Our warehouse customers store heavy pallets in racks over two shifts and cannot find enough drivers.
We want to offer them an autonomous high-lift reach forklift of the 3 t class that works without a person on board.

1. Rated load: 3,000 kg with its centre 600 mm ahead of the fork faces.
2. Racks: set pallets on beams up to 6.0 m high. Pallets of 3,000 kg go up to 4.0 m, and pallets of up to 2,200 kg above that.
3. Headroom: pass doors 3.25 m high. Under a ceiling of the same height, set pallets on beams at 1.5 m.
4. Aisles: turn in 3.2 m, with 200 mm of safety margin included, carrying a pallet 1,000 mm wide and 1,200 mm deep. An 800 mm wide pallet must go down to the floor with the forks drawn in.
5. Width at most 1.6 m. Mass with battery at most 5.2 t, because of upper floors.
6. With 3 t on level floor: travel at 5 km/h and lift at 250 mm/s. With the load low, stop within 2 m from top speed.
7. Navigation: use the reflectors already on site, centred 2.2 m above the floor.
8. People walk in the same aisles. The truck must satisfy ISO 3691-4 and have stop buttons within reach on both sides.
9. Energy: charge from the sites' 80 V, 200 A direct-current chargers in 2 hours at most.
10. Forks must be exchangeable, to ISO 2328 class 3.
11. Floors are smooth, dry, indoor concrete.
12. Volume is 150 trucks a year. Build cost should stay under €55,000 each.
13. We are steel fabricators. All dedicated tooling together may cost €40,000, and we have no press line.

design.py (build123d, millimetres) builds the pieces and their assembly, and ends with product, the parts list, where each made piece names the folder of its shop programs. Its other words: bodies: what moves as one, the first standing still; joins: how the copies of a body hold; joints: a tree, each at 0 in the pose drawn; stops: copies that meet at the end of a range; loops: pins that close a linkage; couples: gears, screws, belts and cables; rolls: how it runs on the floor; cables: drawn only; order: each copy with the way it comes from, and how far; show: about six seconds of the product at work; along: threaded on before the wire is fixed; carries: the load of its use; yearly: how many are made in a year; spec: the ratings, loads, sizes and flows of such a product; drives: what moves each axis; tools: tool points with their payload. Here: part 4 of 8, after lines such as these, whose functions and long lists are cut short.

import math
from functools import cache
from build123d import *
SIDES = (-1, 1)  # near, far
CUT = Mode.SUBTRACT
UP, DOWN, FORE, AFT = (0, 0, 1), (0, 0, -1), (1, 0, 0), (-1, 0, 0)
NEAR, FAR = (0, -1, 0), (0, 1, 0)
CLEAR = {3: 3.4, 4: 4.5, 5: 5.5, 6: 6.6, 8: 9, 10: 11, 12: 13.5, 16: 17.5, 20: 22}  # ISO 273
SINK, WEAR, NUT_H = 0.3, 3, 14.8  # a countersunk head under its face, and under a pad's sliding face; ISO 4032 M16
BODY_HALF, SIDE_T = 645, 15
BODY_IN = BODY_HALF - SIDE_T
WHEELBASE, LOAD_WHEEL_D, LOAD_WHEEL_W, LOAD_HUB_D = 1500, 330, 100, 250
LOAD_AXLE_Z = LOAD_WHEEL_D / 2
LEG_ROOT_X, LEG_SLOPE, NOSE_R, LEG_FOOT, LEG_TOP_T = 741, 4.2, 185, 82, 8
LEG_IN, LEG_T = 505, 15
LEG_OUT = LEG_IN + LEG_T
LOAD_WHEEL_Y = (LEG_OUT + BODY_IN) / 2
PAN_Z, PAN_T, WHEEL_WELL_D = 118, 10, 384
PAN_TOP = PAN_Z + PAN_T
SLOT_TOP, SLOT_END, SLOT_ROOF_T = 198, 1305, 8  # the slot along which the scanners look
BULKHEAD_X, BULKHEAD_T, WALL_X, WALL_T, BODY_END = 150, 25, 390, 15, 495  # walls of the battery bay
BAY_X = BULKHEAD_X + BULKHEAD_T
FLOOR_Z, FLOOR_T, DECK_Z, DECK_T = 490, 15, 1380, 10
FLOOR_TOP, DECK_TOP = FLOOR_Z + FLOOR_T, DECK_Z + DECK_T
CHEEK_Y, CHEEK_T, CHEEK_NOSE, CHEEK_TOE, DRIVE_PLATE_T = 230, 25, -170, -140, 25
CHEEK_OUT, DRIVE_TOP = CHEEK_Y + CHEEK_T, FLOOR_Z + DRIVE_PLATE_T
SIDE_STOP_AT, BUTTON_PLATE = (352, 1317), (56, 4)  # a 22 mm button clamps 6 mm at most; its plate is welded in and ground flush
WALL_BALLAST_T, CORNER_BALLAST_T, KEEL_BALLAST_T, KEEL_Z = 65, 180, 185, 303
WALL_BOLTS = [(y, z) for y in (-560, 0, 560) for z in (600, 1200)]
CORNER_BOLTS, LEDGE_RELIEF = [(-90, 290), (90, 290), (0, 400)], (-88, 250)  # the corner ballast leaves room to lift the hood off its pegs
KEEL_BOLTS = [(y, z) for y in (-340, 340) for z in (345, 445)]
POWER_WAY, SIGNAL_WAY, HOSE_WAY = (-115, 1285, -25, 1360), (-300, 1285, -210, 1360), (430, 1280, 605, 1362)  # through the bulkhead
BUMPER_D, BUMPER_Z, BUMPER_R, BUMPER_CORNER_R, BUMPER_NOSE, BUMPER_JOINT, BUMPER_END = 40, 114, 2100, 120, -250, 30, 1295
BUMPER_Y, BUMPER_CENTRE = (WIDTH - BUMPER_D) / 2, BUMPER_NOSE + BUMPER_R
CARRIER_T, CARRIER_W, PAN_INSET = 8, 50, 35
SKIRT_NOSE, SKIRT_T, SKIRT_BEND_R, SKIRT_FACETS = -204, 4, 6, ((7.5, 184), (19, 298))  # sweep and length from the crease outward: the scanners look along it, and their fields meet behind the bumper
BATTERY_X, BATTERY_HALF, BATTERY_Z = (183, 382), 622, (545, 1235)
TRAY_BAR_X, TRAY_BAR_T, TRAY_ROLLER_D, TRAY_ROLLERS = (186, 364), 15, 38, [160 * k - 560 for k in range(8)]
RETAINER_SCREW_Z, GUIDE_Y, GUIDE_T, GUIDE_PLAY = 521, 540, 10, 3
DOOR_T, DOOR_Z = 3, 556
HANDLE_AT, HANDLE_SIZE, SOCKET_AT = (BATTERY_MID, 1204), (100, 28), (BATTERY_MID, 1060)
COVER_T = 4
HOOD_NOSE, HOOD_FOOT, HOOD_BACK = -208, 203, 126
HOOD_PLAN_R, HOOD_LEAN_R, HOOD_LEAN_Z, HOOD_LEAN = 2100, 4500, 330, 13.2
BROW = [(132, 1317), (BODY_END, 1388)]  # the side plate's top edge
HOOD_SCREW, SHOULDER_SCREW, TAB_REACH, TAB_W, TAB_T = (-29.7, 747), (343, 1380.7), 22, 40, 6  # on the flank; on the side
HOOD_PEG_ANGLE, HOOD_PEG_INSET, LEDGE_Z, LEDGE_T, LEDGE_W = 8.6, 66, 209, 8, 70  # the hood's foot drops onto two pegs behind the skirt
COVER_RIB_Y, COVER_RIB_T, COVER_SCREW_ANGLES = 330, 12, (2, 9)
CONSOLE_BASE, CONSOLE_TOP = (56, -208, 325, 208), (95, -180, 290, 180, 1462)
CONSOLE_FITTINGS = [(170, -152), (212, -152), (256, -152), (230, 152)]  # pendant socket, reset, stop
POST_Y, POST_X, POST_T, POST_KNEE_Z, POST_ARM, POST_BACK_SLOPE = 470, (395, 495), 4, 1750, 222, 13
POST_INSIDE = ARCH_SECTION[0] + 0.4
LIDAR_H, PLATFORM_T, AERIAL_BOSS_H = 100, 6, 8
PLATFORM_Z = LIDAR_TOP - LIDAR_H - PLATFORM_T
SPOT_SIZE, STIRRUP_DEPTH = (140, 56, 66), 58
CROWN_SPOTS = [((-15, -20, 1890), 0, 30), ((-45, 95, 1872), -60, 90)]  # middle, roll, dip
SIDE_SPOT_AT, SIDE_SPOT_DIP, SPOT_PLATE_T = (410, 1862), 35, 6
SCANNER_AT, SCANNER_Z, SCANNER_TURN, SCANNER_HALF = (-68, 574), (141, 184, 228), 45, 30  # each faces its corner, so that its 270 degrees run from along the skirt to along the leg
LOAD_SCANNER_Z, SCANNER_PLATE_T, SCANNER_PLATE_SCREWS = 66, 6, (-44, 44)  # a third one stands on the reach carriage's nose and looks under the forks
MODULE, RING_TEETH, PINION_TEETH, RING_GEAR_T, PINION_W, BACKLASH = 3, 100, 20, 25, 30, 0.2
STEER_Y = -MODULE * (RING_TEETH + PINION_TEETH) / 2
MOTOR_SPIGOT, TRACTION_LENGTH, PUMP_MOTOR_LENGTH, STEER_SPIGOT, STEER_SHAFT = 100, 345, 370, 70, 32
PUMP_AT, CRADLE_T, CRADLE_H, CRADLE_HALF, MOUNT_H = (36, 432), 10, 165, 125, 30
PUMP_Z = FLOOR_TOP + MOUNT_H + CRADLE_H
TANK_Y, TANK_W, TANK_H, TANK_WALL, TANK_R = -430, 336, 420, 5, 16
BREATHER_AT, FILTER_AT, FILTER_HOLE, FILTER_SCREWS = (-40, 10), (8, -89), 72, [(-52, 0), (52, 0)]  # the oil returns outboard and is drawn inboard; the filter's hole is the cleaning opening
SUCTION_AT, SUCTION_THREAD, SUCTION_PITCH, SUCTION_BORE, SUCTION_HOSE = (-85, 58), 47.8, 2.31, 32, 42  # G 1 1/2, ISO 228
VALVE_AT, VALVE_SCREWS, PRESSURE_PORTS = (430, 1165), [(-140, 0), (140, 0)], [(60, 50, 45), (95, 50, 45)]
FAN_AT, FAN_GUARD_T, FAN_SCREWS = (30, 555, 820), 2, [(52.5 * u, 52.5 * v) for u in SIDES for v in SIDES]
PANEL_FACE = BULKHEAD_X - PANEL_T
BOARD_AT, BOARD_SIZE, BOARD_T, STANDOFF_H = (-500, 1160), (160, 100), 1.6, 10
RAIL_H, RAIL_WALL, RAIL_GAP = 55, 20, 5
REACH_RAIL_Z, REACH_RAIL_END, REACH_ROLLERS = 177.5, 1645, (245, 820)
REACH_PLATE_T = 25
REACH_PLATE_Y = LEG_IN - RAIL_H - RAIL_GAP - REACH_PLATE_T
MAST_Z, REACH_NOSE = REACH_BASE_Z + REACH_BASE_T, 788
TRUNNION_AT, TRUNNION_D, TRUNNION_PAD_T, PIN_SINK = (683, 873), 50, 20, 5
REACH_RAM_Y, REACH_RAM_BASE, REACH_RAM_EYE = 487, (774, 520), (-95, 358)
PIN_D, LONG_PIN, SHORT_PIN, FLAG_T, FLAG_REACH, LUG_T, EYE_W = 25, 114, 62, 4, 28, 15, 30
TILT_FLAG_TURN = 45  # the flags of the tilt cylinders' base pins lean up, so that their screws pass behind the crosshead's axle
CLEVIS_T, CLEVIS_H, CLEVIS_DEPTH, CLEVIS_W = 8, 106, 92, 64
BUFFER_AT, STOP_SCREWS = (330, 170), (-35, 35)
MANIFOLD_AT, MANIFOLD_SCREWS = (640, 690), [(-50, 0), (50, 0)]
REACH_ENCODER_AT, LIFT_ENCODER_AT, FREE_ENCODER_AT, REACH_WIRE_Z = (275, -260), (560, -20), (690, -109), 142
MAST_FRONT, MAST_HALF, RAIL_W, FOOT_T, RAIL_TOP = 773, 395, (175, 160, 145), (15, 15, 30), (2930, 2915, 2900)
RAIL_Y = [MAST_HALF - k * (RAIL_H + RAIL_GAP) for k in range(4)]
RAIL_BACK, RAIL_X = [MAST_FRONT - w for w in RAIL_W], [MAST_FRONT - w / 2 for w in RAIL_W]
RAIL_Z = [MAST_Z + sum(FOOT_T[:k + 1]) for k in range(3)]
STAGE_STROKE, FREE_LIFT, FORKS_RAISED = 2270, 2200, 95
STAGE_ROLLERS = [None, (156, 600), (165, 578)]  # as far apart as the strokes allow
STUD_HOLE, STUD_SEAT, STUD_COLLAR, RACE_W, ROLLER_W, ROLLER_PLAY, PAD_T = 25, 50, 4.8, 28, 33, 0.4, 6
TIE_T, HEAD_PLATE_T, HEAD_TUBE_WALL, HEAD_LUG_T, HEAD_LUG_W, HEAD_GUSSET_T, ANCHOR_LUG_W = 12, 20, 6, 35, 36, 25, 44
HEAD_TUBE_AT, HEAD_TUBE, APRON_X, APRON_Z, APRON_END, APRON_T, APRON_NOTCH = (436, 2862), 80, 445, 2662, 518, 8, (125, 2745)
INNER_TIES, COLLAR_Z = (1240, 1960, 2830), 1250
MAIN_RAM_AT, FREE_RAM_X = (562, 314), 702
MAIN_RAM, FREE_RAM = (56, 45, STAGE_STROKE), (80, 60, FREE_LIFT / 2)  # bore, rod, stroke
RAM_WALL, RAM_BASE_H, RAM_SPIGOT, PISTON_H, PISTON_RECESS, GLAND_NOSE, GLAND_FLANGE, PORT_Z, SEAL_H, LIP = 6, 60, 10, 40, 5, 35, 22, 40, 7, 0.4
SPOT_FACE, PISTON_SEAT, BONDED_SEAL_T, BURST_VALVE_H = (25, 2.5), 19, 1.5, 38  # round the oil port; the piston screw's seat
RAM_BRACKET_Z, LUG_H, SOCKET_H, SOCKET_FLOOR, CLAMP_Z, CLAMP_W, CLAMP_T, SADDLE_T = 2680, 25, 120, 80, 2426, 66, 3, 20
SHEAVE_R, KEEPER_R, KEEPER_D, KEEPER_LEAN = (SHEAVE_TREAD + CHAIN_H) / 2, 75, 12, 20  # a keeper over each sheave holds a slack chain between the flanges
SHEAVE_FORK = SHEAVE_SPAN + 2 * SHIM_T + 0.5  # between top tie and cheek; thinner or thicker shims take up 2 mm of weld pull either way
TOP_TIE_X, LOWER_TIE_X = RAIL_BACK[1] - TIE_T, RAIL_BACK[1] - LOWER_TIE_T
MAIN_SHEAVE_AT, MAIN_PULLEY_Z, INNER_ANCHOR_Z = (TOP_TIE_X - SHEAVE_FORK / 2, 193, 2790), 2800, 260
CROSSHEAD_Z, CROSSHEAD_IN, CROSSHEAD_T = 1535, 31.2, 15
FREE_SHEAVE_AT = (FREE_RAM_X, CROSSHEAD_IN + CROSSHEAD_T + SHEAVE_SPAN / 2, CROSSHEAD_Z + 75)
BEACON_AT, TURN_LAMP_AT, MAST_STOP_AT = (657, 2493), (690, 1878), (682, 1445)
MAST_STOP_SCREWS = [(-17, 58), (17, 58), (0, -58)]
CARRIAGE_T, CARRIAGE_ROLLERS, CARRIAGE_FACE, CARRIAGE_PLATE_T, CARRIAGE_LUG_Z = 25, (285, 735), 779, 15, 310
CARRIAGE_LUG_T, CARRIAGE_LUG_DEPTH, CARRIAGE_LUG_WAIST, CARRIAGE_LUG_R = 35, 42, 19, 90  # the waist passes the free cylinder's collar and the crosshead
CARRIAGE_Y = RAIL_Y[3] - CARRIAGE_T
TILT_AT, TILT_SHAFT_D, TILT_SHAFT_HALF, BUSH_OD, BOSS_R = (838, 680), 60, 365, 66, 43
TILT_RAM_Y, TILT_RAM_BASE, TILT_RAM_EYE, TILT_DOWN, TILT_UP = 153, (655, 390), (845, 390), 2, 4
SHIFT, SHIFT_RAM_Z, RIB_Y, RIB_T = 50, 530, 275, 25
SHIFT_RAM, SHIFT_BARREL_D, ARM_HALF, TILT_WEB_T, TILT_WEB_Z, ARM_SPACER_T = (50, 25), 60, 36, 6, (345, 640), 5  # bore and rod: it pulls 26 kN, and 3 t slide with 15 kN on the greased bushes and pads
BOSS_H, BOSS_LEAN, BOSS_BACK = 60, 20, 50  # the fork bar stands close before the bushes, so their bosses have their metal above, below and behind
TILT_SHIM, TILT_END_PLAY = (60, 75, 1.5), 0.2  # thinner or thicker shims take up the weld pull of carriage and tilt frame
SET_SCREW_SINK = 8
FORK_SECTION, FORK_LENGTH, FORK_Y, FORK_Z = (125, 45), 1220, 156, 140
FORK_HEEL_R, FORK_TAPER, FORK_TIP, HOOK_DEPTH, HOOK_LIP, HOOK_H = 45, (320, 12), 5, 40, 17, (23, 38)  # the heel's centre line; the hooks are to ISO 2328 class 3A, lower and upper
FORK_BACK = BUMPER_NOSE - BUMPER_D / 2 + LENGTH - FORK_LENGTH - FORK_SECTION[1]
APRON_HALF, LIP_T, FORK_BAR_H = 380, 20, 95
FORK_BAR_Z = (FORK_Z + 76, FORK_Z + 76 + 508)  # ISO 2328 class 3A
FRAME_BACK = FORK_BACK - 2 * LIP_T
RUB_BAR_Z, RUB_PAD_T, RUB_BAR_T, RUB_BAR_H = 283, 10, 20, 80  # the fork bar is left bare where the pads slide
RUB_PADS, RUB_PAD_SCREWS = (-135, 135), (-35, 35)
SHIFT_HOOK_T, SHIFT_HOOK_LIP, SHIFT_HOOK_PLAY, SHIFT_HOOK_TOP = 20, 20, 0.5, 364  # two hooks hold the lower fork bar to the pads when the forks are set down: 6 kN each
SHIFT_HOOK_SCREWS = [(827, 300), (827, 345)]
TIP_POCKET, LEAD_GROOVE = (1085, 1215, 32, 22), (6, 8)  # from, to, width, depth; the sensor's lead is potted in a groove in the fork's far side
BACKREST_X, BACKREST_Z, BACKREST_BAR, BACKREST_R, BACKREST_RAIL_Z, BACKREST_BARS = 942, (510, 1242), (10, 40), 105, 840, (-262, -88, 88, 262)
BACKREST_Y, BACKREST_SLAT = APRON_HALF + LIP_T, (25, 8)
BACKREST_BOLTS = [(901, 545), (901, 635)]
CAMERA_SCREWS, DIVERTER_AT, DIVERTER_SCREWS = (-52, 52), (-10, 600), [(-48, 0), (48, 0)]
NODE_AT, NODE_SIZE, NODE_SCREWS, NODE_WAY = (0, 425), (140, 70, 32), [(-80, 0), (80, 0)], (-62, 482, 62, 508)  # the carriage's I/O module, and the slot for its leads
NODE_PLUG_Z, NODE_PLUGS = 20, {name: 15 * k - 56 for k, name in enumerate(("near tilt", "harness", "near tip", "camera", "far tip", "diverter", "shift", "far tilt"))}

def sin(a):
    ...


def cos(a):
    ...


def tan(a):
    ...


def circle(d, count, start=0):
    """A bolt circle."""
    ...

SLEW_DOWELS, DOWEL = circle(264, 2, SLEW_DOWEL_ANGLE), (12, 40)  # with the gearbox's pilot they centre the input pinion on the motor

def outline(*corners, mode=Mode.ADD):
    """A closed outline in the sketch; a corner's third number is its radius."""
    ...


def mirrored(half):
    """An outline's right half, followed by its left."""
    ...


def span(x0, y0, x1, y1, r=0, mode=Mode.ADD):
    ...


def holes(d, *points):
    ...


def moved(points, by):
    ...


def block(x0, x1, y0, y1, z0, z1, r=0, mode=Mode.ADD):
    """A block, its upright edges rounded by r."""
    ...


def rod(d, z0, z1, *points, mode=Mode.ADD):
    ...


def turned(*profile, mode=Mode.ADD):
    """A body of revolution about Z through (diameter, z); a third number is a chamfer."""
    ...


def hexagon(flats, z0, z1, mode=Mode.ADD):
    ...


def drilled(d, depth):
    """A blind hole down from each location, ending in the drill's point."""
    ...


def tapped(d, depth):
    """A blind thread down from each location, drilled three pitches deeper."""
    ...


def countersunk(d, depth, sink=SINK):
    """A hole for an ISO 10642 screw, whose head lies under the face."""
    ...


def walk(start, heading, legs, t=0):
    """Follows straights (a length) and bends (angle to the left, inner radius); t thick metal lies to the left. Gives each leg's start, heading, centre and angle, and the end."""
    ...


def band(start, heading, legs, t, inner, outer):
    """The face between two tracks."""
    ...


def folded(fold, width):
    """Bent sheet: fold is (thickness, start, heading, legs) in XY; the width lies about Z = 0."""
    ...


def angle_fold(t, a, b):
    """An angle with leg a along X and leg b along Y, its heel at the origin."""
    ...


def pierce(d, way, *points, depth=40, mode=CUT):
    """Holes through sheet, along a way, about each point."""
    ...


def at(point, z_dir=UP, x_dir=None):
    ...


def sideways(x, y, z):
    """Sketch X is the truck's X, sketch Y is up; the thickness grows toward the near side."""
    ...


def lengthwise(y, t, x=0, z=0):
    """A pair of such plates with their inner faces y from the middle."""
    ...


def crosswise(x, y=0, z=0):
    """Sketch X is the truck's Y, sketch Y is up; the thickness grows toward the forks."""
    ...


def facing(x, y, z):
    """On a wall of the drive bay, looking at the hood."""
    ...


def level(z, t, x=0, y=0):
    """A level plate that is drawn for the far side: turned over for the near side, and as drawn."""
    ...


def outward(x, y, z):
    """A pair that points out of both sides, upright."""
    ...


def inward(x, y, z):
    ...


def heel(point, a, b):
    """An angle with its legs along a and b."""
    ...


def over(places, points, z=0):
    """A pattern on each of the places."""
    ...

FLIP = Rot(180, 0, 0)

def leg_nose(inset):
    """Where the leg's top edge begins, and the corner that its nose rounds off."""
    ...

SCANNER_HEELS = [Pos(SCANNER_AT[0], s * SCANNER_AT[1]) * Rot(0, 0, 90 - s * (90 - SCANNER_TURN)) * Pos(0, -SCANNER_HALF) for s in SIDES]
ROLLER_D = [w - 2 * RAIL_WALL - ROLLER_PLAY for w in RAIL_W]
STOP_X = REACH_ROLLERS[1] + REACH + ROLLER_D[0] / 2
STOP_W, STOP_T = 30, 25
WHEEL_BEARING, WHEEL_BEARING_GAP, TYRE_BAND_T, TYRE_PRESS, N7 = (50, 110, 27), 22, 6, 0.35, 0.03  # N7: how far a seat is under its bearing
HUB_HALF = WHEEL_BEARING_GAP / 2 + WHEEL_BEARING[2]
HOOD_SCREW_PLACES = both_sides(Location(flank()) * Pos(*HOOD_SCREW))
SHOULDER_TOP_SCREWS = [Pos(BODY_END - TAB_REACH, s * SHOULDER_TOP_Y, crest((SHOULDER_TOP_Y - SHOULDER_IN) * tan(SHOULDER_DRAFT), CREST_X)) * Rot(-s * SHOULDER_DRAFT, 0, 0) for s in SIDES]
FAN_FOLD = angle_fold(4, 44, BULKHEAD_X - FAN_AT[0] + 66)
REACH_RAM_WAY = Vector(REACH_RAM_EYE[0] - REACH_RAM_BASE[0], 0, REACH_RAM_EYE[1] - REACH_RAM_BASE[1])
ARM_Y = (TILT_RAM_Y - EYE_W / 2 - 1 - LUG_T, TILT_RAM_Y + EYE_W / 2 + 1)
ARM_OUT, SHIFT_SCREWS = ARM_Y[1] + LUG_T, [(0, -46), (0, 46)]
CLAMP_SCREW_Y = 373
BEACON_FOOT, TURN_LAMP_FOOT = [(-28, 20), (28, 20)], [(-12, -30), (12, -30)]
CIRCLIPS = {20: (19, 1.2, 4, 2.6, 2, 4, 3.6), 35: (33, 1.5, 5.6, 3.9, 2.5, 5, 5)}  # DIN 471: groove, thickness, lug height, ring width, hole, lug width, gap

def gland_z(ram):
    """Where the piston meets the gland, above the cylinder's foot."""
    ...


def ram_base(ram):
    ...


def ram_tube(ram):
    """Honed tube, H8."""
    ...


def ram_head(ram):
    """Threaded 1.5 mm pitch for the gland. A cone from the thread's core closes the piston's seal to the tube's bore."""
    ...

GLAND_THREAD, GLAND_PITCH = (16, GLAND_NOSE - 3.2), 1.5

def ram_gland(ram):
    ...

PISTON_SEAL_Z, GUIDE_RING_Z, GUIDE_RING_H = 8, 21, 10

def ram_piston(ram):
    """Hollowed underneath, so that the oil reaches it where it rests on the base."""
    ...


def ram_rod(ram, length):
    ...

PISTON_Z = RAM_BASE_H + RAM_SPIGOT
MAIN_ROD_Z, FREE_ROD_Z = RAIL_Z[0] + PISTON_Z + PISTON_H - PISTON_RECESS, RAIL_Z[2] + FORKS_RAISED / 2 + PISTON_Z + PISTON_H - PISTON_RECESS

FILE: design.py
@cache
def make_main_head():
    with BuildPart() as p:
        ram_head(MAIN_RAM)
    return p.part


@cache
def make_main_gland():
    with BuildPart() as p:
        ram_gland(MAIN_RAM)
    return p.part


@cache
def make_main_piston():
    with BuildPart() as p:
        ram_piston(MAIN_RAM)
    return p.part


@cache
def make_main_rod():
    with BuildPart() as p:
        ram_rod(MAIN_RAM, RAM_BRACKET_Z - SOCKET_FLOOR - MAIN_ROD_Z)
    return p.part


@cache
def make_free_base():
    with BuildPart() as p:
        ram_base(FREE_RAM)
    return p.part


@cache
def make_free_tube():
    with BuildPart() as p:
        ram_tube(FREE_RAM)
    return p.part


@cache
def make_free_head():
    with BuildPart() as p:
        ram_head(FREE_RAM)
    return p.part


@cache
def make_free_gland():
    with BuildPart() as p:
        ram_gland(FREE_RAM)
    return p.part


@cache
def make_free_piston():
    with BuildPart() as p:
        ram_piston(FREE_RAM)
    return p.part


@cache
def make_free_rod():
    with BuildPart() as p:
        ram_rod(FREE_RAM, CROSSHEAD_Z - FREE_ROD_Z)
    return p.part


@cache
def make_cup_seal(bore, od):
    """A U-cup with its lips toward -Z, drawn as free: they press on both walls."""
    with BuildPart() as p:
        turned((bore - 2 * LIP, 0), (bore + 2.5, 0), ((bore + od) / 2, 4), (od - 2.5, 0), (od + 2 * LIP, 0), (od + 2 * LIP, 2), (od, 4), (od, SEAL_H), (bore, SEAL_H), (bore, 4), (bore - 2 * LIP, 2))
    return p.part


@cache
def make_wiper(bore):
    with BuildPart() as p:
        turned((bore + 4, 0), (bore + 10 + LIP, 0), (bore + 10 + LIP, SEAL_H), (bore + 4, SEAL_H), (bore + 1, SEAL_H + 3), (bore, SEAL_H + 3), (bore, SEAL_H))
    return p.part


@cache
def make_guide_ring(od):
    with BuildPart() as p:
        turned((od - 5, 0), (od - 0.1, 0), (od - 0.1, GUIDE_RING_H), (od - 5, GUIDE_RING_H))
        block(0, od, -1, 1, 0, GUIDE_RING_H, mode=CUT)
    return p.part


@cache
def make_burst_valve(gauge_port=False):
    with BuildPart() as p:
        rod(18, -12, 0)
        rod(24, 0, 3)  # with its sealing ring
        block(-14, 14, -14, 14, 3, 32, 4)
        hexagon(22, 32, BURST_VALVE_H)
        with Locations(at((14, 0, 18), FORE)):
            hexagon(8, 0, 7)  # bleed screw
        if gauge_port:
            rod(10, BURST_VALVE_H - 14, BURST_VALVE_H, mode=CUT)
    return p.part


@cache
def make_vent_plug():
    with BuildPart() as p:
        turned((0, -5), (5, -5), (5, 0), (7, 0), (7, 7, 1), (0, 7))
        hexagon(8, 0, 3)
    return p.part


@cache
def make_bonded_seal():
    with BuildPart() as p:
        turned((16.7, 0), (24, 0), (24, BONDED_SEAL_T), (16.7, BONDED_SEAL_T))
    return p.part

@cache
def make_rod_socket():
    with BuildPart() as p:
        turned((MAIN_RAM[1] + 0.2, 0, 1), (56, 0, 1), (56, SOCKET_H, 1), (CLEAR[16], SOCKET_H), (CLEAR[16], SOCKET_H - SOCKET_FLOOR), (MAIN_RAM[1] + 0.2, SOCKET_H - SOCKET_FLOOR))
    return p.part


CLAMP_R, CLAMP_BACK = MAIN_RAM[0] / 2 + RAM_WALL, RAIL_BACK[0] - MAIN_RAM_AT[0]
CLAMP_FOLD = (CLAMP_T, (CLAMP_BACK - CLAMP_T, MAST_HALF - 4 - MAIN_RAM_AT[1]), -90, [MAST_HALF - 4 - MAIN_RAM_AT[1] - CLAMP_R - CLAMP_T - 3, (-90, 3), CLAMP_BACK - CLAMP_T - 3, (180, CLAMP_R), 20])


@cache
def make_ram_saddle():
    """Holds a main cylinder off the rails, opposite its clamp; the middle stage's lower tie passes before it."""
    with BuildPart() as p:
        with BuildSketch():
            span(20, 12, CLAMP_BACK, CLAMP_R - 1)
            holes(2 * CLAMP_R + 0.4, (0, 0))
        extrude(amount=SADDLE_T)
    return p.part


@cache
def make_ram_clamp():
    with BuildPart() as p:
        folded(CLAMP_FOLD, CLAMP_W)
        pierce(CLEAR[8], FORE, *((CLAMP_BACK, CLAMP_SCREW_Y - MAIN_RAM_AT[1], 17 * s) for s in SIDES), depth=10)
    return p.part


# ---------------- Lamps and stop buttons on the mast

BEACON_REACH, TURN_LAMP_REACH = 72, 46
BEACON_PLATE_R, BEACON_STUDS = 45, circle(56, 3, 90)
BEACON_FOLD, TURN_LAMP_FOLD = angle_fold(4, 36, BEACON_REACH + BEACON_PLATE_R), angle_fold(4, 44, TURN_LAMP_REACH + 16)


@cache
def make_beacon_bracket():
    r, t = BEACON_PLATE_R, BEACON_FOLD[0]
    with BuildPart() as p:
        folded(BEACON_FOLD, 2 * r)
        with BuildSketch(at((0, BEACON_REACH, 0), FORE, FAR)):
            span(0, -r, r, r)
            Circle(r, mode=CUT)
        extrude(amount=t, mode=CUT)
        pierce(CLEAR[6], FAR, *((v + t, 0, u) for u, v in BEACON_FOOT))
        pierce(CLEAR[5], FORE, *((0, BEACON_REACH + v, u) for u, v in BEACON_STUDS))
    return p.part


@cache
def make_turn_lamp_bracket():
    with BuildPart() as p:
        folded(TURN_LAMP_FOLD, 46)
        pierce(CLEAR[6], FAR, *((-v, 0, u) for u, v in TURN_LAMP_FOOT))
        pierce(CLEAR[8], FORE, (0, TURN_LAMP_REACH, 0))
    return p.part


@cache
def make_beacon_base():
    with BuildPart() as p:
        turned((0, 0), (84, 0), (84, 28), (90, 28), (90, 40), (0, 40))
        rod(5, -22, 0, *BEACON_STUDS)
    return p.part


@cache
def make_beacon_dome():
    with BuildPart() as p:
        turned((74, 40), (86, 40), (86, 48), (82, 50), (78, 132, 7), (0, 134), (0, 131), (72, 129))
    return p.part


@cache
def make_turn_lamp_base():
    with BuildPart() as p:
        block(-40, 40, 0, 80, -30, 8, 12)
        with Locations(at((0, 0, 0), NEAR)):
            rod(8, 0, 24)
    return p.part


@cache
def make_turn_lamp_lens():
    with BuildPart() as p:
        block(-40, 40, 0, 80, 8, 40, 12)
        fillet(p.edges().group_by(Axis.Z)[-1], 9)
    return p.part


STOP_HAT_LEGS = [22, (70, 3), 42, (-70, 3), 44, (-70, 3), 42, (70, 3), 22]
STOP_HAT_FOLD = (2, (-walk((0, 0), 0, STOP_HAT_LEGS, 2)[-1][0].X / 2, 0), 0, STOP_HAT_LEGS)
STOP_HAT_TOP = walk(*STOP_HAT_FOLD[1:], 2)[4][0].Y + 2


@cache
def make_stop_bracket():
    with BuildPart() as p:
        folded(STOP_HAT_FOLD, 56)
        pierce(22.5, FAR, (0, STOP_HAT_TOP, 0), depth=10)
        pierce(CLEAR[6], FAR, *((v, 0, u) for u, v in MAST_STOP_SCREWS), depth=10)
    return p.part


# ================================================================ Fork carriage

CARRIAGE_TOOLING_HOLES = [(760, 640), (700, 390)]
BOSS_NOSE = TILT_AT[0] + BOSS_R / cos(BOSS_LEAN)
BOSS_SHOULDER = BOSS_NOSE - BOSS_H * tan(BOSS_LEAN)


def nipple_hole(t):
    """From the top of a boss round the tilt shaft to its bush."""
    with Locations(at((TILT_AT[0], TILT_AT[1] + BOSS_H, t / 2), FAR)):
        tapped(6, 8)
        drilled(5, BOSS_H - BUSH_OD / 2 + 2)


@cache
def make_carriage_side():
    (x, z), back, face = TILT_AT, RAIL_BACK[2] + 2, CARRIAGE_FACE + CARRIAGE_PLATE_T
    with BuildPart() as p:
        with BuildSketch():
            outline((back, CARRIAGE_ROLLERS[0] - 50, 20), (face, CARRIAGE_ROLLERS[0] - 50), (face, z - 80), (BOSS_SHOULDER, z - BOSS_H, 25), (BOSS_NOSE, z, BOSS_R),
                    (BOSS_SHOULDER, z + BOSS_H, 20), (x - 18, z + BOSS_H, 15), (face, CARRIAGE_ROLLERS[1] + 55), (back, CARRIAGE_ROLLERS[1] + 55, 20))
            holes(BUSH_OD, TILT_AT)
            holes(STUD_HOLE, *((RAIL_X[2], z) for z in CARRIAGE_ROLLERS))
            holes(PIN_D, TILT_RAM_BASE)
            holes(CLEAR[6], *CARRIAGE_TOOLING_HOLES)
        extrude(amount=CARRIAGE_T)
        nipple_hole(CARRIAGE_T)
    return p.part


TILT_LUG_Y = RAIL_Y[3] - LONG_PIN


@cache
def make_carriage_plate():
    z, y = TILT_RAM_BASE[1], TILT_LUG_Y + LUG_T + 1
    with BuildPart() as p:
        with BuildSketch():
            outline(*mirrored([(CARRIAGE_Y, CARRIAGE_ROLLERS[0] - 45), (CARRIAGE_Y, z - 42), (y, z - 42, 10), (y, z + 110, 10), (CARRIAGE_Y, z + 110), (CARRIAGE_Y, CARRIAGE_ROLLERS[1] + 45)]))
            span(-32, DIVERTER_AT[1] - 18, 28, DIVERTER_AT[1] + 70, 10, CUT)
            span(*NODE_WAY, 10, CUT)
            holes(8, *moved(DIVERTER_SCREWS, DIVERTER_AT))
            holes(5, *moved(NODE_SCREWS, NODE_AT))
        extrude(amount=CARRIAGE_PLATE_T)
    return p.part


@cache
def make_tilt_lug():
    reach, foot = CARRIAGE_FACE - TILT_RAM_BASE[0], CARRIAGE_LUG_Z + CARRIAGE_LUG_T - TILT_RAM_BASE[1]
    with BuildPart() as p:
        with BuildSketch():
            outline((-25, -28, 22), (reach - CARRIAGE_LUG_DEPTH, foot), (reach, foot), (reach, 45), (-25, 28, 22))
            holes(PIN_D, (0, 0))
            holes(6, (FLAG_REACH * cos(TILT_FLAG_TURN), FLAG_REACH * sin(TILT_FLAG_TURN)))
        extrude(amount=LUG_T)
    return p.part


RUB_X = FRAME_BACK - RUB_PAD_T - RUB_BAR_T


@cache
def make_tilt_arm():
    """Its step stands on the rub bar, and is welded to the bar's top and back."""
    (x, z), step = TILT_AT, RUB_BAR_Z + RUB_BAR_H / 2
    with BuildPart() as p:
        with BuildSketch():
            outline((x - 22, RUB_BAR_Z - 40, 10), (RUB_X, RUB_BAR_Z - 40), (RUB_X, step), (x + ARM_HALF, step), (x + ARM_HALF, z), (x - ARM_HALF, z), (x - ARM_HALF, SHIFT_RAM_Z - 40, 40), (x - 31, TILT_RAM_EYE[1] - 30, 40))
            with Locations(TILT_AT):
                Circle(BOSS_R - 1)
            holes(TILT_SHAFT_D, TILT_AT)
            holes(SHIFT_BARREL_D + 0.4, (x, SHIFT_RAM_Z))
            holes(10, *moved(SHIFT_SCREWS, (x, SHIFT_RAM_Z)))
            holes(PIN_D, TILT_RAM_EYE)
            holes(6, (TILT_RAM_EYE[0], TILT_RAM_EYE[1] + FLAG_REACH))
            holes(12, *SHIFT_HOOK_SCREWS)
        extrude(amount=LUG_T)
        pierce(8, FAR, (x, z + BOSS_R - 7, LUG_T / 2), depth=20)
    return p.part


@cache
def make_tilt_web():
    """Ties the four arms together against the shift cylinder's push."""
    with BuildPart() as p:
        with BuildSketch():
            span(-ARM_OUT, TILT_WEB_Z[0], ARM_OUT, TILT_WEB_Z[1])
            span(-50, DIVERTER_AT[1] - 55, 30, DIVERTER_AT[1] + 15, 15, CUT)  # for the camera's lead
        extrude(amount=TILT_WEB_T)
    return p.part


@cache
def make_arm_spacer():
    """Shuts a pair of arms to a box behind the cylinder."""
    with BuildPart() as p:
        with BuildSketch():
            span(ARM_Y[0] + LUG_T, SHIFT_RAM_Z - 40, ARM_Y[1], TILT_WEB_Z[1])
        extrude(amount=ARM_SPACER_T)
    return p.part


@cache
def make_rub_bar():
    with BuildPart() as p:
        with BuildSketch():
            Rectangle(400, RUB_BAR_H)
            holes(6, *((y + u, 0) for y in RUB_PADS for u in RUB_PAD_SCREWS))
        extrude(amount=RUB_BAR_T)
        with Locations(*(at((y, -RUB_BAR_H / 2, RUB_BAR_T / 2), NEAR) for y in RUB_PADS)):
            tapped(6, 8)  # grease goes from a nipple under the bar to each pad's slot
            drilled(5, RUB_BAR_H / 2 + 4)
        rod(4, RUB_BAR_T / 2, RUB_BAR_T, *((y, 0) for y in RUB_PADS), mode=CUT)
    return p.part


@cache
def make_rub_pad():
    with BuildPart() as p:
        with BuildSketch():
            RectangleRounded(110, 70, 6)
            SlotOverall(50, 8, rotation=90, mode=CUT)  # holds the grease
        extrude(amount=RUB_PAD_T)
        with Locations(*((u, 0, RUB_PAD_T) for u in RUB_PAD_SCREWS)):
            countersunk(6, RUB_PAD_T, WEAR)
    return p.part


SET_SCREWS_Y = [s * (y + LUG_T / 2) for s in SIDES for y in ARM_Y]


@cache
def make_tilt_shaft():
    """The set screws stand in its holes, so the side shift cannot drag it along."""
    with BuildPart() as p:
        turned((0, -TILT_SHAFT_HALF), (TILT_SHAFT_D - 0.06, -TILT_SHAFT_HALF, 2), (TILT_SHAFT_D - 0.06, TILT_SHAFT_HALF, 2), (0, TILT_SHAFT_HALF))
        with Locations(*(at((0, TILT_SHAFT_D / 2, y), FAR) for y in SET_SCREWS_Y)):
            drilled(8.1, SET_SCREW_SINK)
    return p.part


@cache
def make_tilt_bush():
    flange, od, bore = CARRIAGE_Y - ARM_OUT - TILT_SHIM[2] - TILT_END_PLAY, BUSH_OD + 0.09, TILT_SHAFT_D + 0.08  # the press closes the bore to its size
    groove = -CARRIAGE_T / 2
    with BuildPart() as p:
        turned((bore, -CARRIAGE_T, 0.5), (od, -CARRIAGE_T, 0.8), (od, 0), (78, 0), (78, flange, 0.5), (bore, flange, 0.5),
               (bore, groove + 2), (bore + 2, groove + 2), (bore + 2, groove - 2), (bore, groove - 2))
        pierce(3, FAR, (0, od / 2, groove), depth=10)  # it is pressed in with this hole under the grease nipple
    return p.part


@cache
def make_frame_rib():
    x, z = TILT_AT
    with BuildPart() as p:
        with BuildSketch():
            outline((FRAME_BACK - 25, FORK_BAR_Z[0] + 30), (FRAME_BACK, FORK_BAR_Z[0] + 30), (FRAME_BACK, z + 20), (BOSS_SHOULDER, z + BOSS_H, 20),
                    (x - BOSS_BACK, z + BOSS_H, 40), (x - BOSS_BACK, z - 40, 60), (x - 30, SHIFT_RAM_Z - 20, 60))
            holes(BUSH_OD, TILT_AT)
            holes(CLEAR[12], (x, SHIFT_RAM_Z))
        extrude(amount=RIB_T)
        nipple_hole(RIB_T)
    return p.part


FORK_MID = FORK_Y + FORK_SECTION[0] / 2
FRAME_WINDOW = (FORK_BAR_Z[0] + LIP_T + FORK_BAR_H, FORK_BAR_Z[1] - LIP_T - FORK_BAR_H)


@cache
def make_shift_hook():
    """On an outer tilt arm, over the rub bar and down before the lower fork bar; its screws' holes let the play be set."""
    (x, z), roof, lip = SHIFT_HOOK_SCREWS[0], FRAME_WINDOW[0] + 2, FRAME_BACK + LIP_T + SHIFT_HOOK_PLAY
    back, heel_x, foot, front, tip = x - 16, RUB_X - 7, z - 18, FORK_BACK - 3, FRAME_WINDOW[0] - SHIFT_HOOK_LIP
    with BuildPart() as p:
        with BuildSketch():
            outline((back, foot, 8), (heel_x, foot, 8), (heel_x, roof, 6), (lip, roof, 2), (lip, tip, 2), (front, tip, 4), (front, SHIFT_HOOK_TOP, 16), (back, SHIFT_HOOK_TOP, 8))
            holes(CLEAR[12], *SHIFT_HOOK_SCREWS)
        extrude(amount=SHIFT_HOOK_T)
    return p.part


@cache
def make_fork_plate():
    with BuildPart() as p:
        with BuildSketch():
            span(-APRON_HALF, FORK_BAR_Z[0], APRON_HALF, FORK_BAR_Z[1])
            span(70 - APRON_HALF, FRAME_WINDOW[0], APRON_HALF - 70, FRAME_WINDOW[1], 30, CUT)
            for s in SIDES:  # the fork bar stands free here, as the hooks' track
                span(s * (ARM_OUT - SHIFT - 12), FRAME_WINDOW[0] - SHIFT_HOOK_LIP - 6, s * (ARM_OUT + SHIFT_HOOK_T + SHIFT + 12), FRAME_WINDOW[0] + 30, 8, CUT)
            for y in (s * (FORK_MID + 50 * k) for s in SIDES for k in (-3, -2, -1, 0, 1, 2)):
                span(y - 5, FORK_BAR_Z[1] - 14, y + 5, FORK_BAR_Z[1] + 10, 2, CUT)  # notches for the lock pins
        extrude(amount=LIP_T)
    return p.part


@cache
def make_fork_bar():
    with BuildPart() as p:
        with BuildSketch():
            span(-APRON_HALF, 0, APRON_HALF, FORK_BAR_H)
        extrude(amount=LIP_T)
        with Locations(*(at((y, FORK_BAR_H, LIP_T / 2), FAR) for y in CAMERA_SCREWS)):
            tapped(6, 14)
    return p.part


@cache
def make_frame_post():
    """It ends with the backrest, well above the reach rails, which the shifted frame passes."""
    with BuildPart() as p:
        with BuildSketch():
            span(FRAME_BACK, BACKREST_Z[0], FORK_BACK - 1, FORK_BAR_Z[1] - 20)
            holes(12, *BACKREST_BOLTS)
        extrude(amount=LIP_T)
    return p.part


FORK_REACH = FORK_SECTION[1] + FORK_LENGTH
TIP_SENSOR_X = FORK_SECTION[1] + TIP_POCKET[1] - 60
FORK_TOP, FORK_AXIS = FORK_BAR_Z[1] - FORK_Z + HOOK_H[1] + 8, FORK_SECTION[1] / 2
LEAD_HOLE, LEAD_TOP = (FORK_SECTION[1] + TIP_POCKET[0] + 18, FORK_AXIS), 222
FORK_TOOLING_HOLES = [(FORK_AXIS, FORK_TOP - 20), (TIP_SENSOR_X - 20, FORK_AXIS + 4)]  # at its two unstressed ends, to hold it on the mill


def fork_axis(top, end):
    """The middle of the bar, where bending leaves it unstressed: down the shank, round the heel and along the blade."""
    return (FORK_AXIS, top), -90, [top - FORK_AXIS - FORK_HEEL_R, (90, FORK_HEEL_R), end - FORK_AXIS - FORK_HEEL_R]


FORK_PATH, LEAD_PATH = fork_axis(FORK_TOP, FORK_REACH), fork_axis(LEAD_TOP, LEAD_HOLE[0])


@cache
def make_fork():
    """One bar, bent so that its grain runs round the heel; it is hardened and tempered with its hooks on, ISO 2330."""
    w, t = FORK_SECTION
    x0, x1, width, depth = TIP_POCKET
    with BuildPart() as p:
        with BuildSketch():
            outline((0, 0, FORK_HEEL_R + t / 2), (FORK_REACH - FORK_TAPER[0], 0), (FORK_REACH, FORK_TAPER[1], FORK_TIP), (FORK_REACH, t, FORK_TIP), (t, t, FORK_HEEL_R - t / 2), (t, FORK_TOP), (0, FORK_TOP))
        extrude(amount=w)
        with Locations(at((t, t, w / 2), FAR, FORE)):
            block(x0, x1 - 20, -width / 2, width / 2, -depth, 0, 10, CUT)
        pierce(13, FORE, (FORK_REACH - 10, t - 12, w / 2), depth=34)  # the sensor's window
        with Locations(Pos(*LEAD_HOLE) * FLIP):
            drilled(10, w / 2)  # its lead
        rod(9, 0, w, *FORK_TOOLING_HOLES, mode=CUT)
        extrude(band(*LEAD_PATH, 0, -LEAD_GROOVE[0] / 2, LEAD_GROOVE[0] / 2), amount=LEAD_GROOVE[1], dir=UP, mode=CUT)
        rod(LEAD_GROOVE[0], 0, LEAD_GROOVE[1], LEAD_PATH[0], mode=CUT)
        with Locations(at((TIP_SENSOR_X, t - depth, w / 2), FAR)):
            tapped(5, 7)
    return p.part


HOOK_THROAT = 22  # ISO 2328 class 3


def hook(height):
    """From the fork's back and the carriage's edge; its lip points to -Y."""
    with BuildSketch() as s:
        outline((0, 0), (0, height), (-HOOK_DEPTH, height), (-HOOK_DEPTH, -HOOK_LIP), (-HOOK_THROAT, -HOOK_LIP), (-HOOK_THROAT, 0))
    extrude(s.sketch, amount=FORK_SECTION[0] / 2, both=True)


@cache
def make_upper_hook():
    with BuildPart() as p:
        hook(HOOK_H[1])
        pierce(12, FAR, (-LIP_T / 2, HOOK_H[1] / 2, 0), depth=HOOK_H[1])  # for the lock pin
    return p.part


@cache
def make_lower_hook():
    with BuildPart() as p:
        hook(HOOK_H[0])
    return p.part


@cache
def make_fork_lock():
    with BuildPart() as p:
        turned((0, -47), (9.6, -47, 1), (9.6, -30), (12, -30), (12, 0), (8, 0), (8, 12), (14, 12), (26, 20), (26, 28, 2), (0, 28))
        hexagon(17, 0, 7)
    return p.part


@cache
def make_tip_sensor():
    with BuildPart() as p:
        block(-30, 30, -12, 12, 0, 18, 4)
        rod(CLEAR[5], 0, 18, mode=CUT)
        rod(10, 11, 18, mode=CUT)
    return p.part


@cache
def make_pallet_camera():
    with BuildPart() as p:
        block(-9, 9, -62, 62, 0, 5, 3)
        block(-9, 26, -42, 42, 0, 46, 4)
        with Locations(*(at((26, y, 25), FORE) for y in (-24, 0, 24))):
            rod(16, -2, 2)
        rod(CLEAR[6], 0, 5, *((0, y) for y in CAMERA_SCREWS), mode=CUT)
    return p.part


@cache
def make_diverter():
    with BuildPart() as p:
        block(-58, 58, -12, 12, 0, 10, 3)
        block(-36, 36, -28, 28, 0, 55, 3)
        rod(CLEAR[8], 0, 10, *DIVERTER_SCREWS, mode=CUT)
    return p.part


@cache
def make_carriage_node():
    w, h, d = NODE_SIZE
    with BuildPart() as p:
        block(-w / 2 - 18, w / 2 + 18, -12, 12, 0, 5, 4)
        block(-w / 2, w / 2, -h / 2, h / 2, 0, d, 6)
        pierce(12, FAR, *((y, h / 2, NODE_PLUG_Z) for y in NODE_PLUGS.values()), depth=16, mode=Mode.ADD)  # M12 sockets
        rod(CLEAR[5], 0, 5, *NODE_SCREWS, mode=CUT)
    return p.part


BACKREST_MID = BACKREST_Y + BACKREST_BAR[0] / 2
BACKREST_RISE = BACKREST_Z[1] - BACKREST_BAR[0] / 2 - BACKREST_R - BACKREST_Z[0]
BACKREST_PATH = ((BACKREST_MID, BACKREST_Z[0]), 90, [BACKREST_RISE, (90, BACKREST_R), 2 * (BACKREST_MID - BACKREST_R), (90, BACKREST_R), BACKREST_RISE])


@cache
def make_backrest_hoop():
    with BuildPart() as p:
        extrude(band(*BACKREST_PATH, 0, -BACKREST_BAR[0] / 2, BACKREST_BAR[0] / 2), amount=BACKREST_BAR[1] / 2, both=True)
    return p.part


@cache
def make_backrest_rail():
    with BuildPart() as p:
        with BuildSketch():
            Rectangle(*BACKREST_BAR[::-1])
        extrude(amount=2 * BACKREST_Y)
    return p.part


@cache
def make_backrest_bar():
    with BuildPart() as p:
        with BuildSketch():
            Rectangle(*BACKREST_SLAT)
        extrude(amount=BACKREST_Z[1] - BACKREST_RAIL_Z - 1.5 * BACKREST_BAR[0])
    return p.part


@cache
def make_backrest_stay():
    x = BACKREST_X - BACKREST_BAR[1] / 2
    with BuildPart() as p:
        with BuildSketch():
            outline((x - 44, BACKREST_Z[0] + 8, 8), (x, BACKREST_Z[0] + 8), (x, 1060), (x - 22, 1060, 6), (x - 52, 700))
            holes(CLEAR[12], *BACKREST_BOLTS)
        extrude(amount=BACKREST_BAR[0])
    return p.part


# ================================================================ Standard parts

# Screws are class 8.8, and 10.9 in wheels, drive unit, mast and cylinders. All are set with medium thread locker, except those of the ABS covers, which go in dry at 1 N m; a chain anchor is locked between its two nuts.
HEX = {6: (10, 4), 8: (13, 5.3), 10: (16, 6.4), 12: (18, 7.5), 16: (24, 10), 20: (30, 12.5)}  # across flats, height of the head
SOCKET = {3: (5.5, 2.5), 4: (7, 3), 5: (8.5, 4), 6: (10, 5), 8: (13, 6), 10: (16, 8), 12: (18, 10), 16: (24, 14)}  # head, key
NUT = {5: (8, 4.7), 8: (13, 6.8), 16: (24, NUT_H)}  # ISO 4032: across flats, height


@cache
def make_screw(name):
    """ISO 4017, 4762, 7380, 10642 or 4026, by its name."""
    kind, size = name.split(" M")
    d, length = map(int, size.split("x"))
    with BuildPart() as p:
        rod(d, -length, 0)
        if kind == "ISO4017":
            hexagon(HEX[d][0], 0, HEX[d][1])
        elif kind == "ISO4762":
            rod(SOCKET[d][0], 0, d)
            hexagon(SOCKET[d][1], 0.45 * d, d, CUT)
        elif kind == "ISO7380":
            head = 1.9 * d if d < 6 else 1.75 * d
            turned((0, 0), (head, 0), (head, 0.1 * d), (0.85 * head, 0.3 * d), (0.5 * head, 0.55 * d), (0, 0.55 * d))
            hexagon(0.62 * d, 0.15 * d, d, CUT)
        else:
            if kind == "ISO10642":
                turned((0, 0), (2.24 * d, 0), (d, -0.62 * d), (0, -0.62 * d))
            hexagon(0.55 * d, -0.4 * d, 0, CUT)
    return p.part


@cache
def make_nut(d):
    flats, height = NUT[d]
    with BuildPart() as p:
        hexagon(flats, 0, height)
        rod(d, 0, height, mode=CUT)
    return p.part


@cache
def make_washer(bore, od, t):
    with BuildPart() as p:
        turned((bore, 0), (od, 0), (od, t), (bore, t))
    return p.part


@cache
def make_dowel():
    """ISO 8734 m6, its lead toward -Z."""
    d, length = DOWEL
    with BuildPart() as p:
        turned((0, -length / 2), (d - 1, -length / 2), (d + 0.012, 2 - length / 2), (d + 0.012, length / 2, 0.5), (0, length / 2))
    return p.part


@cache
def make_grooved_pin(d, length):
    """ISO 8740, drawn over the crests of its grooves as they sit in the hole; its lead toward -Z."""
    with BuildPart() as p:
        turned((0, -length / 2), (d - 1, -length / 2), (d + 0.09, 3 - length / 2), (d + 0.09, length / 2, 0.5), (0, length / 2))
    return p.part


@cache
def make_grease_nipple():
    """DIN 71412 A, M6."""
    with BuildPart() as p:
        turned((0, -5.5), (6, -5.5, 0.5), (6, 0), (4.5, 0), (4.5, 6), (6.5, 7.5), (6.5, 8.5), (3, 10.5), (0, 10.5))
        hexagon(7, 0, 3)
    return p.part


@cache
def make_circlip(d):
    groove, t, lug, width, hole, wide, gap = CIRCLIPS[d]
    inner, across = groove / 2, (gap + wide) / 2
    with BuildPart() as p:
        with BuildSketch() as flat:
            with Locations((0, 0.2 * width)):
                Circle(inner + 0.8 * width)
            with Locations((-across, -0.6 * inner), (across, -0.6 * inner)):
                Rectangle(wide, inner + lug, align=(Align.CENTER, Align.MAX))
            Circle(inner + lug, mode=Mode.INTERSECT)
            Circle(inner, mode=CUT)
            Rectangle(gap, inner + 2 * lug, align=(Align.CENTER, Align.MAX), mode=CUT)
            fillet(flat.vertices(), 0.15 * width)
            holes(hole, *((s * across, -math.sqrt((inner + lug - hole) ** 2 - across ** 2)) for s in SIDES))  # for the pliers
        extrude(amount=t)
    return p.part


@cache
def make_o_ring(bore):
    with BuildPart() as p:
        Torus(bore / 2 + 1.25, 1.25)
    return p.part


# ================================================================ Where the pieces sit. In a pair the near copy comes first

def by_side(*pairs):
    return [pair[k] for k in (0, 1) for pair in pairs]


def along(places, *heights):
    return [place * Pos(0, 0, z) for place in places for z in heights]


def under(x, y, z):
    return Pos(x, y, z) * FLIP


def rail_place(stage, side):
    return Pos(RAIL_X[stage], side * RAIL_Y[stage], RAIL_Z[stage]) * Rot(0, 0, 90 + 90 * side)


def rail_angles(x, z, leg):
    return [heel((x, s * MAST_HALF, z), leg, (0, s, 0)) for s in SIDES]


REACH_LUG_Y, REACH_PLATE_OUT = (REACH_RAM_Y - EYE_W / 2 - 1 - LUG_T, REACH_RAM_Y + EYE_W / 2 + 1), REACH_PLATE_Y + REACH_PLATE_T
BROW_SLOPE = math.degrees(math.atan2(BROW[1][1] - BROW[0][1], BROW[1][0] - BROW[0][0]))
SEAM_TURN = 1.1  # of the seam against the flank's own edge
HOOD_TABS = [q * Pos(0, 0, -COVER_T - TAB_T) * Rot(0, 0, -s * (90 - SEAM_TURN)) for q, s in zip(HOOD_SCREW_PLACES, SIDES)]
SHOULDER_TABS = [q * Rot(0, 0, -s * BROW_SLOPE) for q, s in zip(outward(SHOULDER_SCREW[0], BODY_HALF - COVER_T - TAB_T, SHOULDER_SCREW[1]), SIDES)]
SHOULDER_TABS += [q * Pos(0, 0, -COVER_T - TAB_T - 0.15) * Rot(0, 0, 90) for q in SHOULDER_TOP_SCREWS]
COVER_WASHERS = HOOD_SCREW_PLACES + outward(SHOULDER_SCREW[0], BODY_HALF, SHOULDER_SCREW[1]) + along(SHOULDER_TOP_SCREWS, 0.12)
HOOD_PEGS = [Pos(HOOD_NOSE + HOOD_PLAN_R, 0) * Rot(0, 0, -s * HOOD_PEG_ANGLE) * Pos(HOOD_PEG_INSET - HOOD_PLAN_R, 0) for s in SIDES]
REACH_STOPS = inward(STOP_X + STOP_W / 2, LEG_IN - RAIL_WALL, REACH_RAIL_Z)
LOAD_WHEELS = outward(WHEELBASE, LOAD_WHEEL_Y, LOAD_AXLE_Z)
WHEEL_BEARINGS = along(LOAD_WHEELS, -HUB_HALF, WHEEL_BEARING_GAP / 2)
WHEEL_SPACERS = by_side([q * FLIP for q in LOAD_WHEELS], LOAD_WHEELS)
SIDE_BUMPERS = [at((0, s * BUMPER_Y, BUMPER_Z), FORE, (0, s, 0)) for s in SIDES]
SOCKET_PLACE = sideways(SOCKET_AT[0], -BATTERY_HALF - DOOR_T, SOCKET_AT[1])
CONSOLE_PLACES = over([Pos()], CONSOLE_FITTINGS, CONSOLE_TOP[4])
STOP_BUTTONS = [*outward(SIDE_STOP_AT[0], BODY_HALF, SIDE_STOP_AT[1]), *outward(MAST_STOP_AT[0], MAST_HALF + STOP_HAT_TOP, MAST_STOP_AT[1]), CONSOLE_PLACES[2]]
POST_OUT = POST_Y + POST_INSIDE / 2 + POST_T
STIRRUPS = outward(SIDE_SPOT_AT[0], POST_OUT + SPOT_PLATE_T, SIDE_SPOT_AT[1]) + [sideways(x, y + STIRRUP_DEPTH, z) * Rot(0, 0, roll) for (x, y, z), roll, _ in CROWN_SPOTS]
SPOTS = [q * Pos(0, 0, STIRRUP_DEPTH) * Rot(dip, 0, 0) for q, dip in zip(STIRRUPS, (SIDE_SPOT_DIP, SIDE_SPOT_DIP, *(c[2] for c in CROWN_SPOTS)))]
LIDAR_PLACE = Pos(0, 0, PLATFORM_Z + PLATFORM_T)
SCANNERS = along(SCANNER_HEELS, sum(SCANNER_Z[1:]) / 2)
SCANNERS += [at((REACH_NOSE + SCANNER_PLATE_T, 0, LOAD_SCANNER_Z), DOWN, FAR)]
MOTOR_PLACE, BRAKE_PLACE, STEER_PLACE = Pos(0, 0, DRIVE_TOP), Pos(0, 0, DRIVE_TOP + TRACTION_LENGTH), Pos(0, STEER_Y, DRIVE_TOP)
HALF_TOOTH, PUMP_PLACE = Rot(0, 0, 180 / PINION_TEETH), Pos(*PUMP_AT, PUMP_Z) * Rot(0, 0, 90)
TANK_PLACE, VALVE_PLACE = Pos(0, TANK_Y, FLOOR_TOP), facing(BULKHEAD_X, *VALVE_AT)
FILTER_PLACE, SUCTION_PLACE = TANK_PLACE * Pos(*FILTER_AT, TANK_H), TANK_PLACE * at((SUCTION_AT[0], TANK_W / 2, SUCTION_AT[1]), FAR, UP)
WAYS = [crosswise(BAY_X, (y0 + y1) / 2, (z0 + z1) / 2) for y0, z0, y1, z1 in (POWER_WAY, SIGNAL_WAY, HOSE_WAY)]
BOARD_PLACE, FAN_PLACE = facing(PANEL_FACE - STANDOFF_H, *BOARD_AT), at((FAN_AT[0], FAN_AT[1] + FAN_FOLD[0] + FAN_GUARD_T, FAN_AT[2]), FAR, FORE)
REACH_RAMS = [at((REACH_RAM_BASE[0], s * REACH_RAM_Y, REACH_RAM_BASE[1]), REACH_RAM_WAY.cross(Vector(FAR)), REACH_RAM_WAY) for s in SIDES]
TILT_RAMS = [Pos(TILT_RAM_BASE[0], s * TILT_RAM_Y, TILT_RAM_BASE[1]) for s in SIDES]
LONG_PINS = [q * Rot(0, 0, 180) for q in outward(REACH_RAM_BASE[0], REACH_PLATE_OUT + CLEVIS_DEPTH, REACH_RAM_BASE[1])]
LONG_PINS += [q * Rot(0, 0, -(90 - TILT_FLAG_TURN) * s) for q, s in zip(inward(TILT_RAM_BASE[0], TILT_LUG_Y, TILT_RAM_BASE[1]), SIDES)]  # from the middle, where a gun reaches their nipples; they draw with the carriage propped above the lowered crosshead
SHORT_PINS = outward(REACH_RAM_EYE[0], REACH_LUG_Y[1] + LUG_T, REACH_RAM_EYE[1]) + outward(TILT_RAM_EYE[0], ARM_OUT, TILT_RAM_EYE[1])

MANIFOLD_PLACE = at((MANIFOLD_AT[0], REACH_PLATE_OUT, MANIFOLD_AT[1]), FAR, AFT)
WIRE_ENCODERS = [Pos(*REACH_ENCODER_AT, MAST_Z), Pos(*LIFT_ENCODER_AT, RAIL_Z[0]), Pos(*FREE_ENCODER_AT, RAIL_Z[2])]
ROLLERS = [(STUD_SEAT, d, RACE_W) for d in ROLLER_D]
STUDS = by_side(*(outward(x, REACH_PLATE_OUT, REACH_RAIL_Z) for x in REACH_ROLLERS))
STUDS += [q for k, heights in enumerate((*STAGE_ROLLERS[1:], CARRIAGE_ROLLERS)) for q in by_side(*(outward(RAIL_X[k], RAIL_Y[k + 1], z) for z in heights))]
MAST_PINS = outward(TRUNNION_AT[0], REACH_PLATE_OUT, TRUNNION_AT[1])
RAIL_CAPS = [[rail_place(k, s) * Pos(0, 0, RAIL_TOP[k] - RAIL_Z[k]) for s in SIDES] for k in range(3)]
BEACONS = [Pos(BEACON_AT[0], s * (MAST_HALF + BEACON_REACH), BEACON_AT[1]) * Rot(0, 0, 90 - 90 * s) for s in SIDES]
TURN_LAMPS = outward(TURN_LAMP_AT[0], MAST_HALF + TURN_LAMP_REACH, TURN_LAMP_AT[1])
SHEAVE_CHEEK_X, HEAD_ANCHOR_Y, INNER_ANCHOR_Y = TOP_TIE_X - SHEAVE_FORK - TIE_T, MAIN_SHEAVE_AT[1] - SHEAVE_R, MAIN_SHEAVE_AT[1] + SHEAVE_R
SHEAVE_PINS = [facing(SHEAVE_CHEEK_X, s * MAIN_SHEAVE_AT[1], MAIN_SHEAVE_AT[2]) for s in SIDES]
SHEAVES = along(SHEAVE_PINS, -TIE_T - SHEAVE_FORK / 2) + outward(*FREE_SHEAVE_AT)
PULLEY_STUD = facing(TOP_TIE_X, 0, MAIN_PULLEY_Z)
ANCHORS = [Pos(MAIN_SHEAVE_AT[0], s * y, z) for y, z in ((HEAD_ANCHOR_Y, APRON_Z), (INNER_ANCHOR_Y, INNER_ANCHOR_Z + LUG_H)) for s in SIDES]
ANCHORS += [Pos(FREE_RAM_X + u * SHEAVE_R, s * FREE_SHEAVE_AT[1], z) * Rot(0, 0, 90) for u, z in ((-1, COLLAR_Z + LUG_H), (1, CARRIAGE_LUG_Z + CARRIAGE_LUG_T)) for s in SIDES]
MAIN_RAMS = [Pos(MAIN_RAM_AT[0], s * MAIN_RAM_AT[1], RAIL_Z[0]) * Rot(0, 0, -90 * s) for s in SIDES]
FREE_RAMS, FREE_PISTON_Z = [Pos(FREE_RAM_X, 0, RAIL_Z[2]) * Rot(0, 0, 90)], PISTON_Z + FORKS_RAISED / 2
HEADS = [q * Rot(0, 0, 45 * s) for q, s in zip(along(MAIN_RAMS, gland_z(MAIN_RAM)), SIDES)] + along(FREE_RAMS, gland_z(FREE_RAM))
PISTONS, RAMS = along(MAIN_RAMS, PISTON_Z) + along(FREE_RAMS, FREE_PISTON_Z), (MAIN_RAM, MAIN_RAM, FREE_RAM)
O_RING_Z, ROD_SEAL_Z = (GLAND_THREAD[1] + GLAND_NOSE) / 2, GLAND_NOSE + GLAND_FLANGE - 2 * SEAL_H
DIVERTER_PLACE, SHIFT_PLACE = crosswise(CARRIAGE_FACE + CARRIAGE_PLATE_T, *DIVERTER_AT), at((TILT_AT[0], ARM_OUT, SHIFT_RAM_Z), FAR, AFT)
NODE_PLACE = crosswise(CARRIAGE_FACE + CARRIAGE_PLATE_T, *NODE_AT)
RUB_PLACES = [crosswise(RUB_X + RUB_BAR_T, y, RUB_BAR_Z) for y in RUB_PADS]
TILT_BUSHES = [q for y in (CARRIAGE_Y, RIB_Y) for q in inward(TILT_AT[0], y, TILT_AT[1])]
TIP_SENSORS = [Pos(FORK_BACK + TIP_SENSOR_X, s * FORK_MID, FORK_Z + FORK_SECTION[1] - TIP_POCKET[3]) for s in SIDES]
CAMERA_PLACE = Pos(FRAME_BACK + LIP_T / 2, 0, FRAME_WINDOW[0])

PLACES = {
    # Frame
    "Side plate": lengthwise(BODY_IN, SIDE_T),
    "Button plate": along(STOP_BUTTONS[:2], -BUTTON_PLATE[1]),
    "Leg plate": lengthwise(LEG_IN, LEG_T),
    "Leg top": [sideways(LEG_ROOT_X, s * (BODY_IN + LEG_IN) / 2, leg_nose(LEG_TOP_T)[0][1]) for s in SIDES],
    "Slot roof": level(SLOT_TOP, SLOT_ROOF_T, BAY_X, LEG_OUT),
    "Slot end": [crosswise(SLOT_END - SLOT_ROOF_T, s * LOAD_WHEEL_Y, (SLOT_TOP + PAN_TOP) / 2) for s in SIDES],
    "Sill": level(PAN_Z, PAN_T),
    "Floor pan": [Pos(0, 0, PAN_Z)],
    "Skirt": [Pos(SKIRT_NOSE, 0, (HOOD_FOOT + PAN_TOP) / 2)],
    "Bulkhead": [crosswise(BULKHEAD_X)],
    "Cheek": lengthwise(CHEEK_Y, CHEEK_T),
    "Drive plate": [Pos(0, 0, FLOOR_Z)],
    "Shelf": level(FLOOR_Z, FLOOR_T),
    "Reach lug": by_side(*(lengthwise(y, LUG_T, *REACH_RAM_EYE) for y in REACH_LUG_Y)),
    "Battery floor": [Pos(BAY_X, 0, FLOOR_Z)],
    "Front wall": [crosswise(WALL_X)],
    "Deck": [Pos(0, 0, DECK_Z)],
    "Cover rib": lengthwise(COVER_RIB_Y - COVER_RIB_T / 2, COVER_RIB_T),
    "Back plate": [crosswise(BODY_END)],
    "Hood tab": HOOD_TABS,
    "Hood peg": along(HOOD_PEGS, PAN_TOP),
    "Shoulder tab": SHOULDER_TABS,
    "Tray bar": [crosswise(x) for x in TRAY_BAR_X],
    "Battery guide": [at((x, s * GUIDE_Y + u * GUIDE_T / 2, BATTERY_Z[1]), (0, -u, 0), (u, 0, 0)) for x, u in ((BAY_X, 1), (WALL_X, -1)) for s in SIDES],
    "Reach rail": [at((BAY_X, s * LEG_IN, REACH_RAIL_Z), FORE, (0, 0, s)) for s in SIDES],
    "Reach stop": REACH_STOPS,
    "Stop bolt": over(REACH_STOPS, [(0, z) for z in STOP_SCREWS], STOP_T),
    "Reach buffer": [crosswise(BAY_X, s * BUFFER_AT[0], BUFFER_AT[1]) for s in SIDES],
    "Wall ballast": [crosswise(WALL_X + WALL_T)],
    "Wall bolt": over([crosswise(WALL_X + WALL_T)], WALL_BOLTS, WALL_BALLAST_T),
    "Corner ballast": lengthwise(CHEEK_OUT, CORNER_BALLAST_T),
    "Corner bolt": by_side(*(inward(x, CHEEK_Y, z) for x, z in CORNER_BOLTS)),
    "Keel ballast": [Pos(BAY_X, 0, KEEL_Z)],
    "Keel bolt": [facing(BULKHEAD_X, *q) for q in KEEL_BOLTS],
    "Nose bumper": [Pos(0, 0, BUMPER_Z)],
    "Nose carrier": [Pos(0, 0, PAN_Z - CARRIER_T)],
    "Side bumper": along(SIDE_BUMPERS, BUMPER_JOINT + 2),
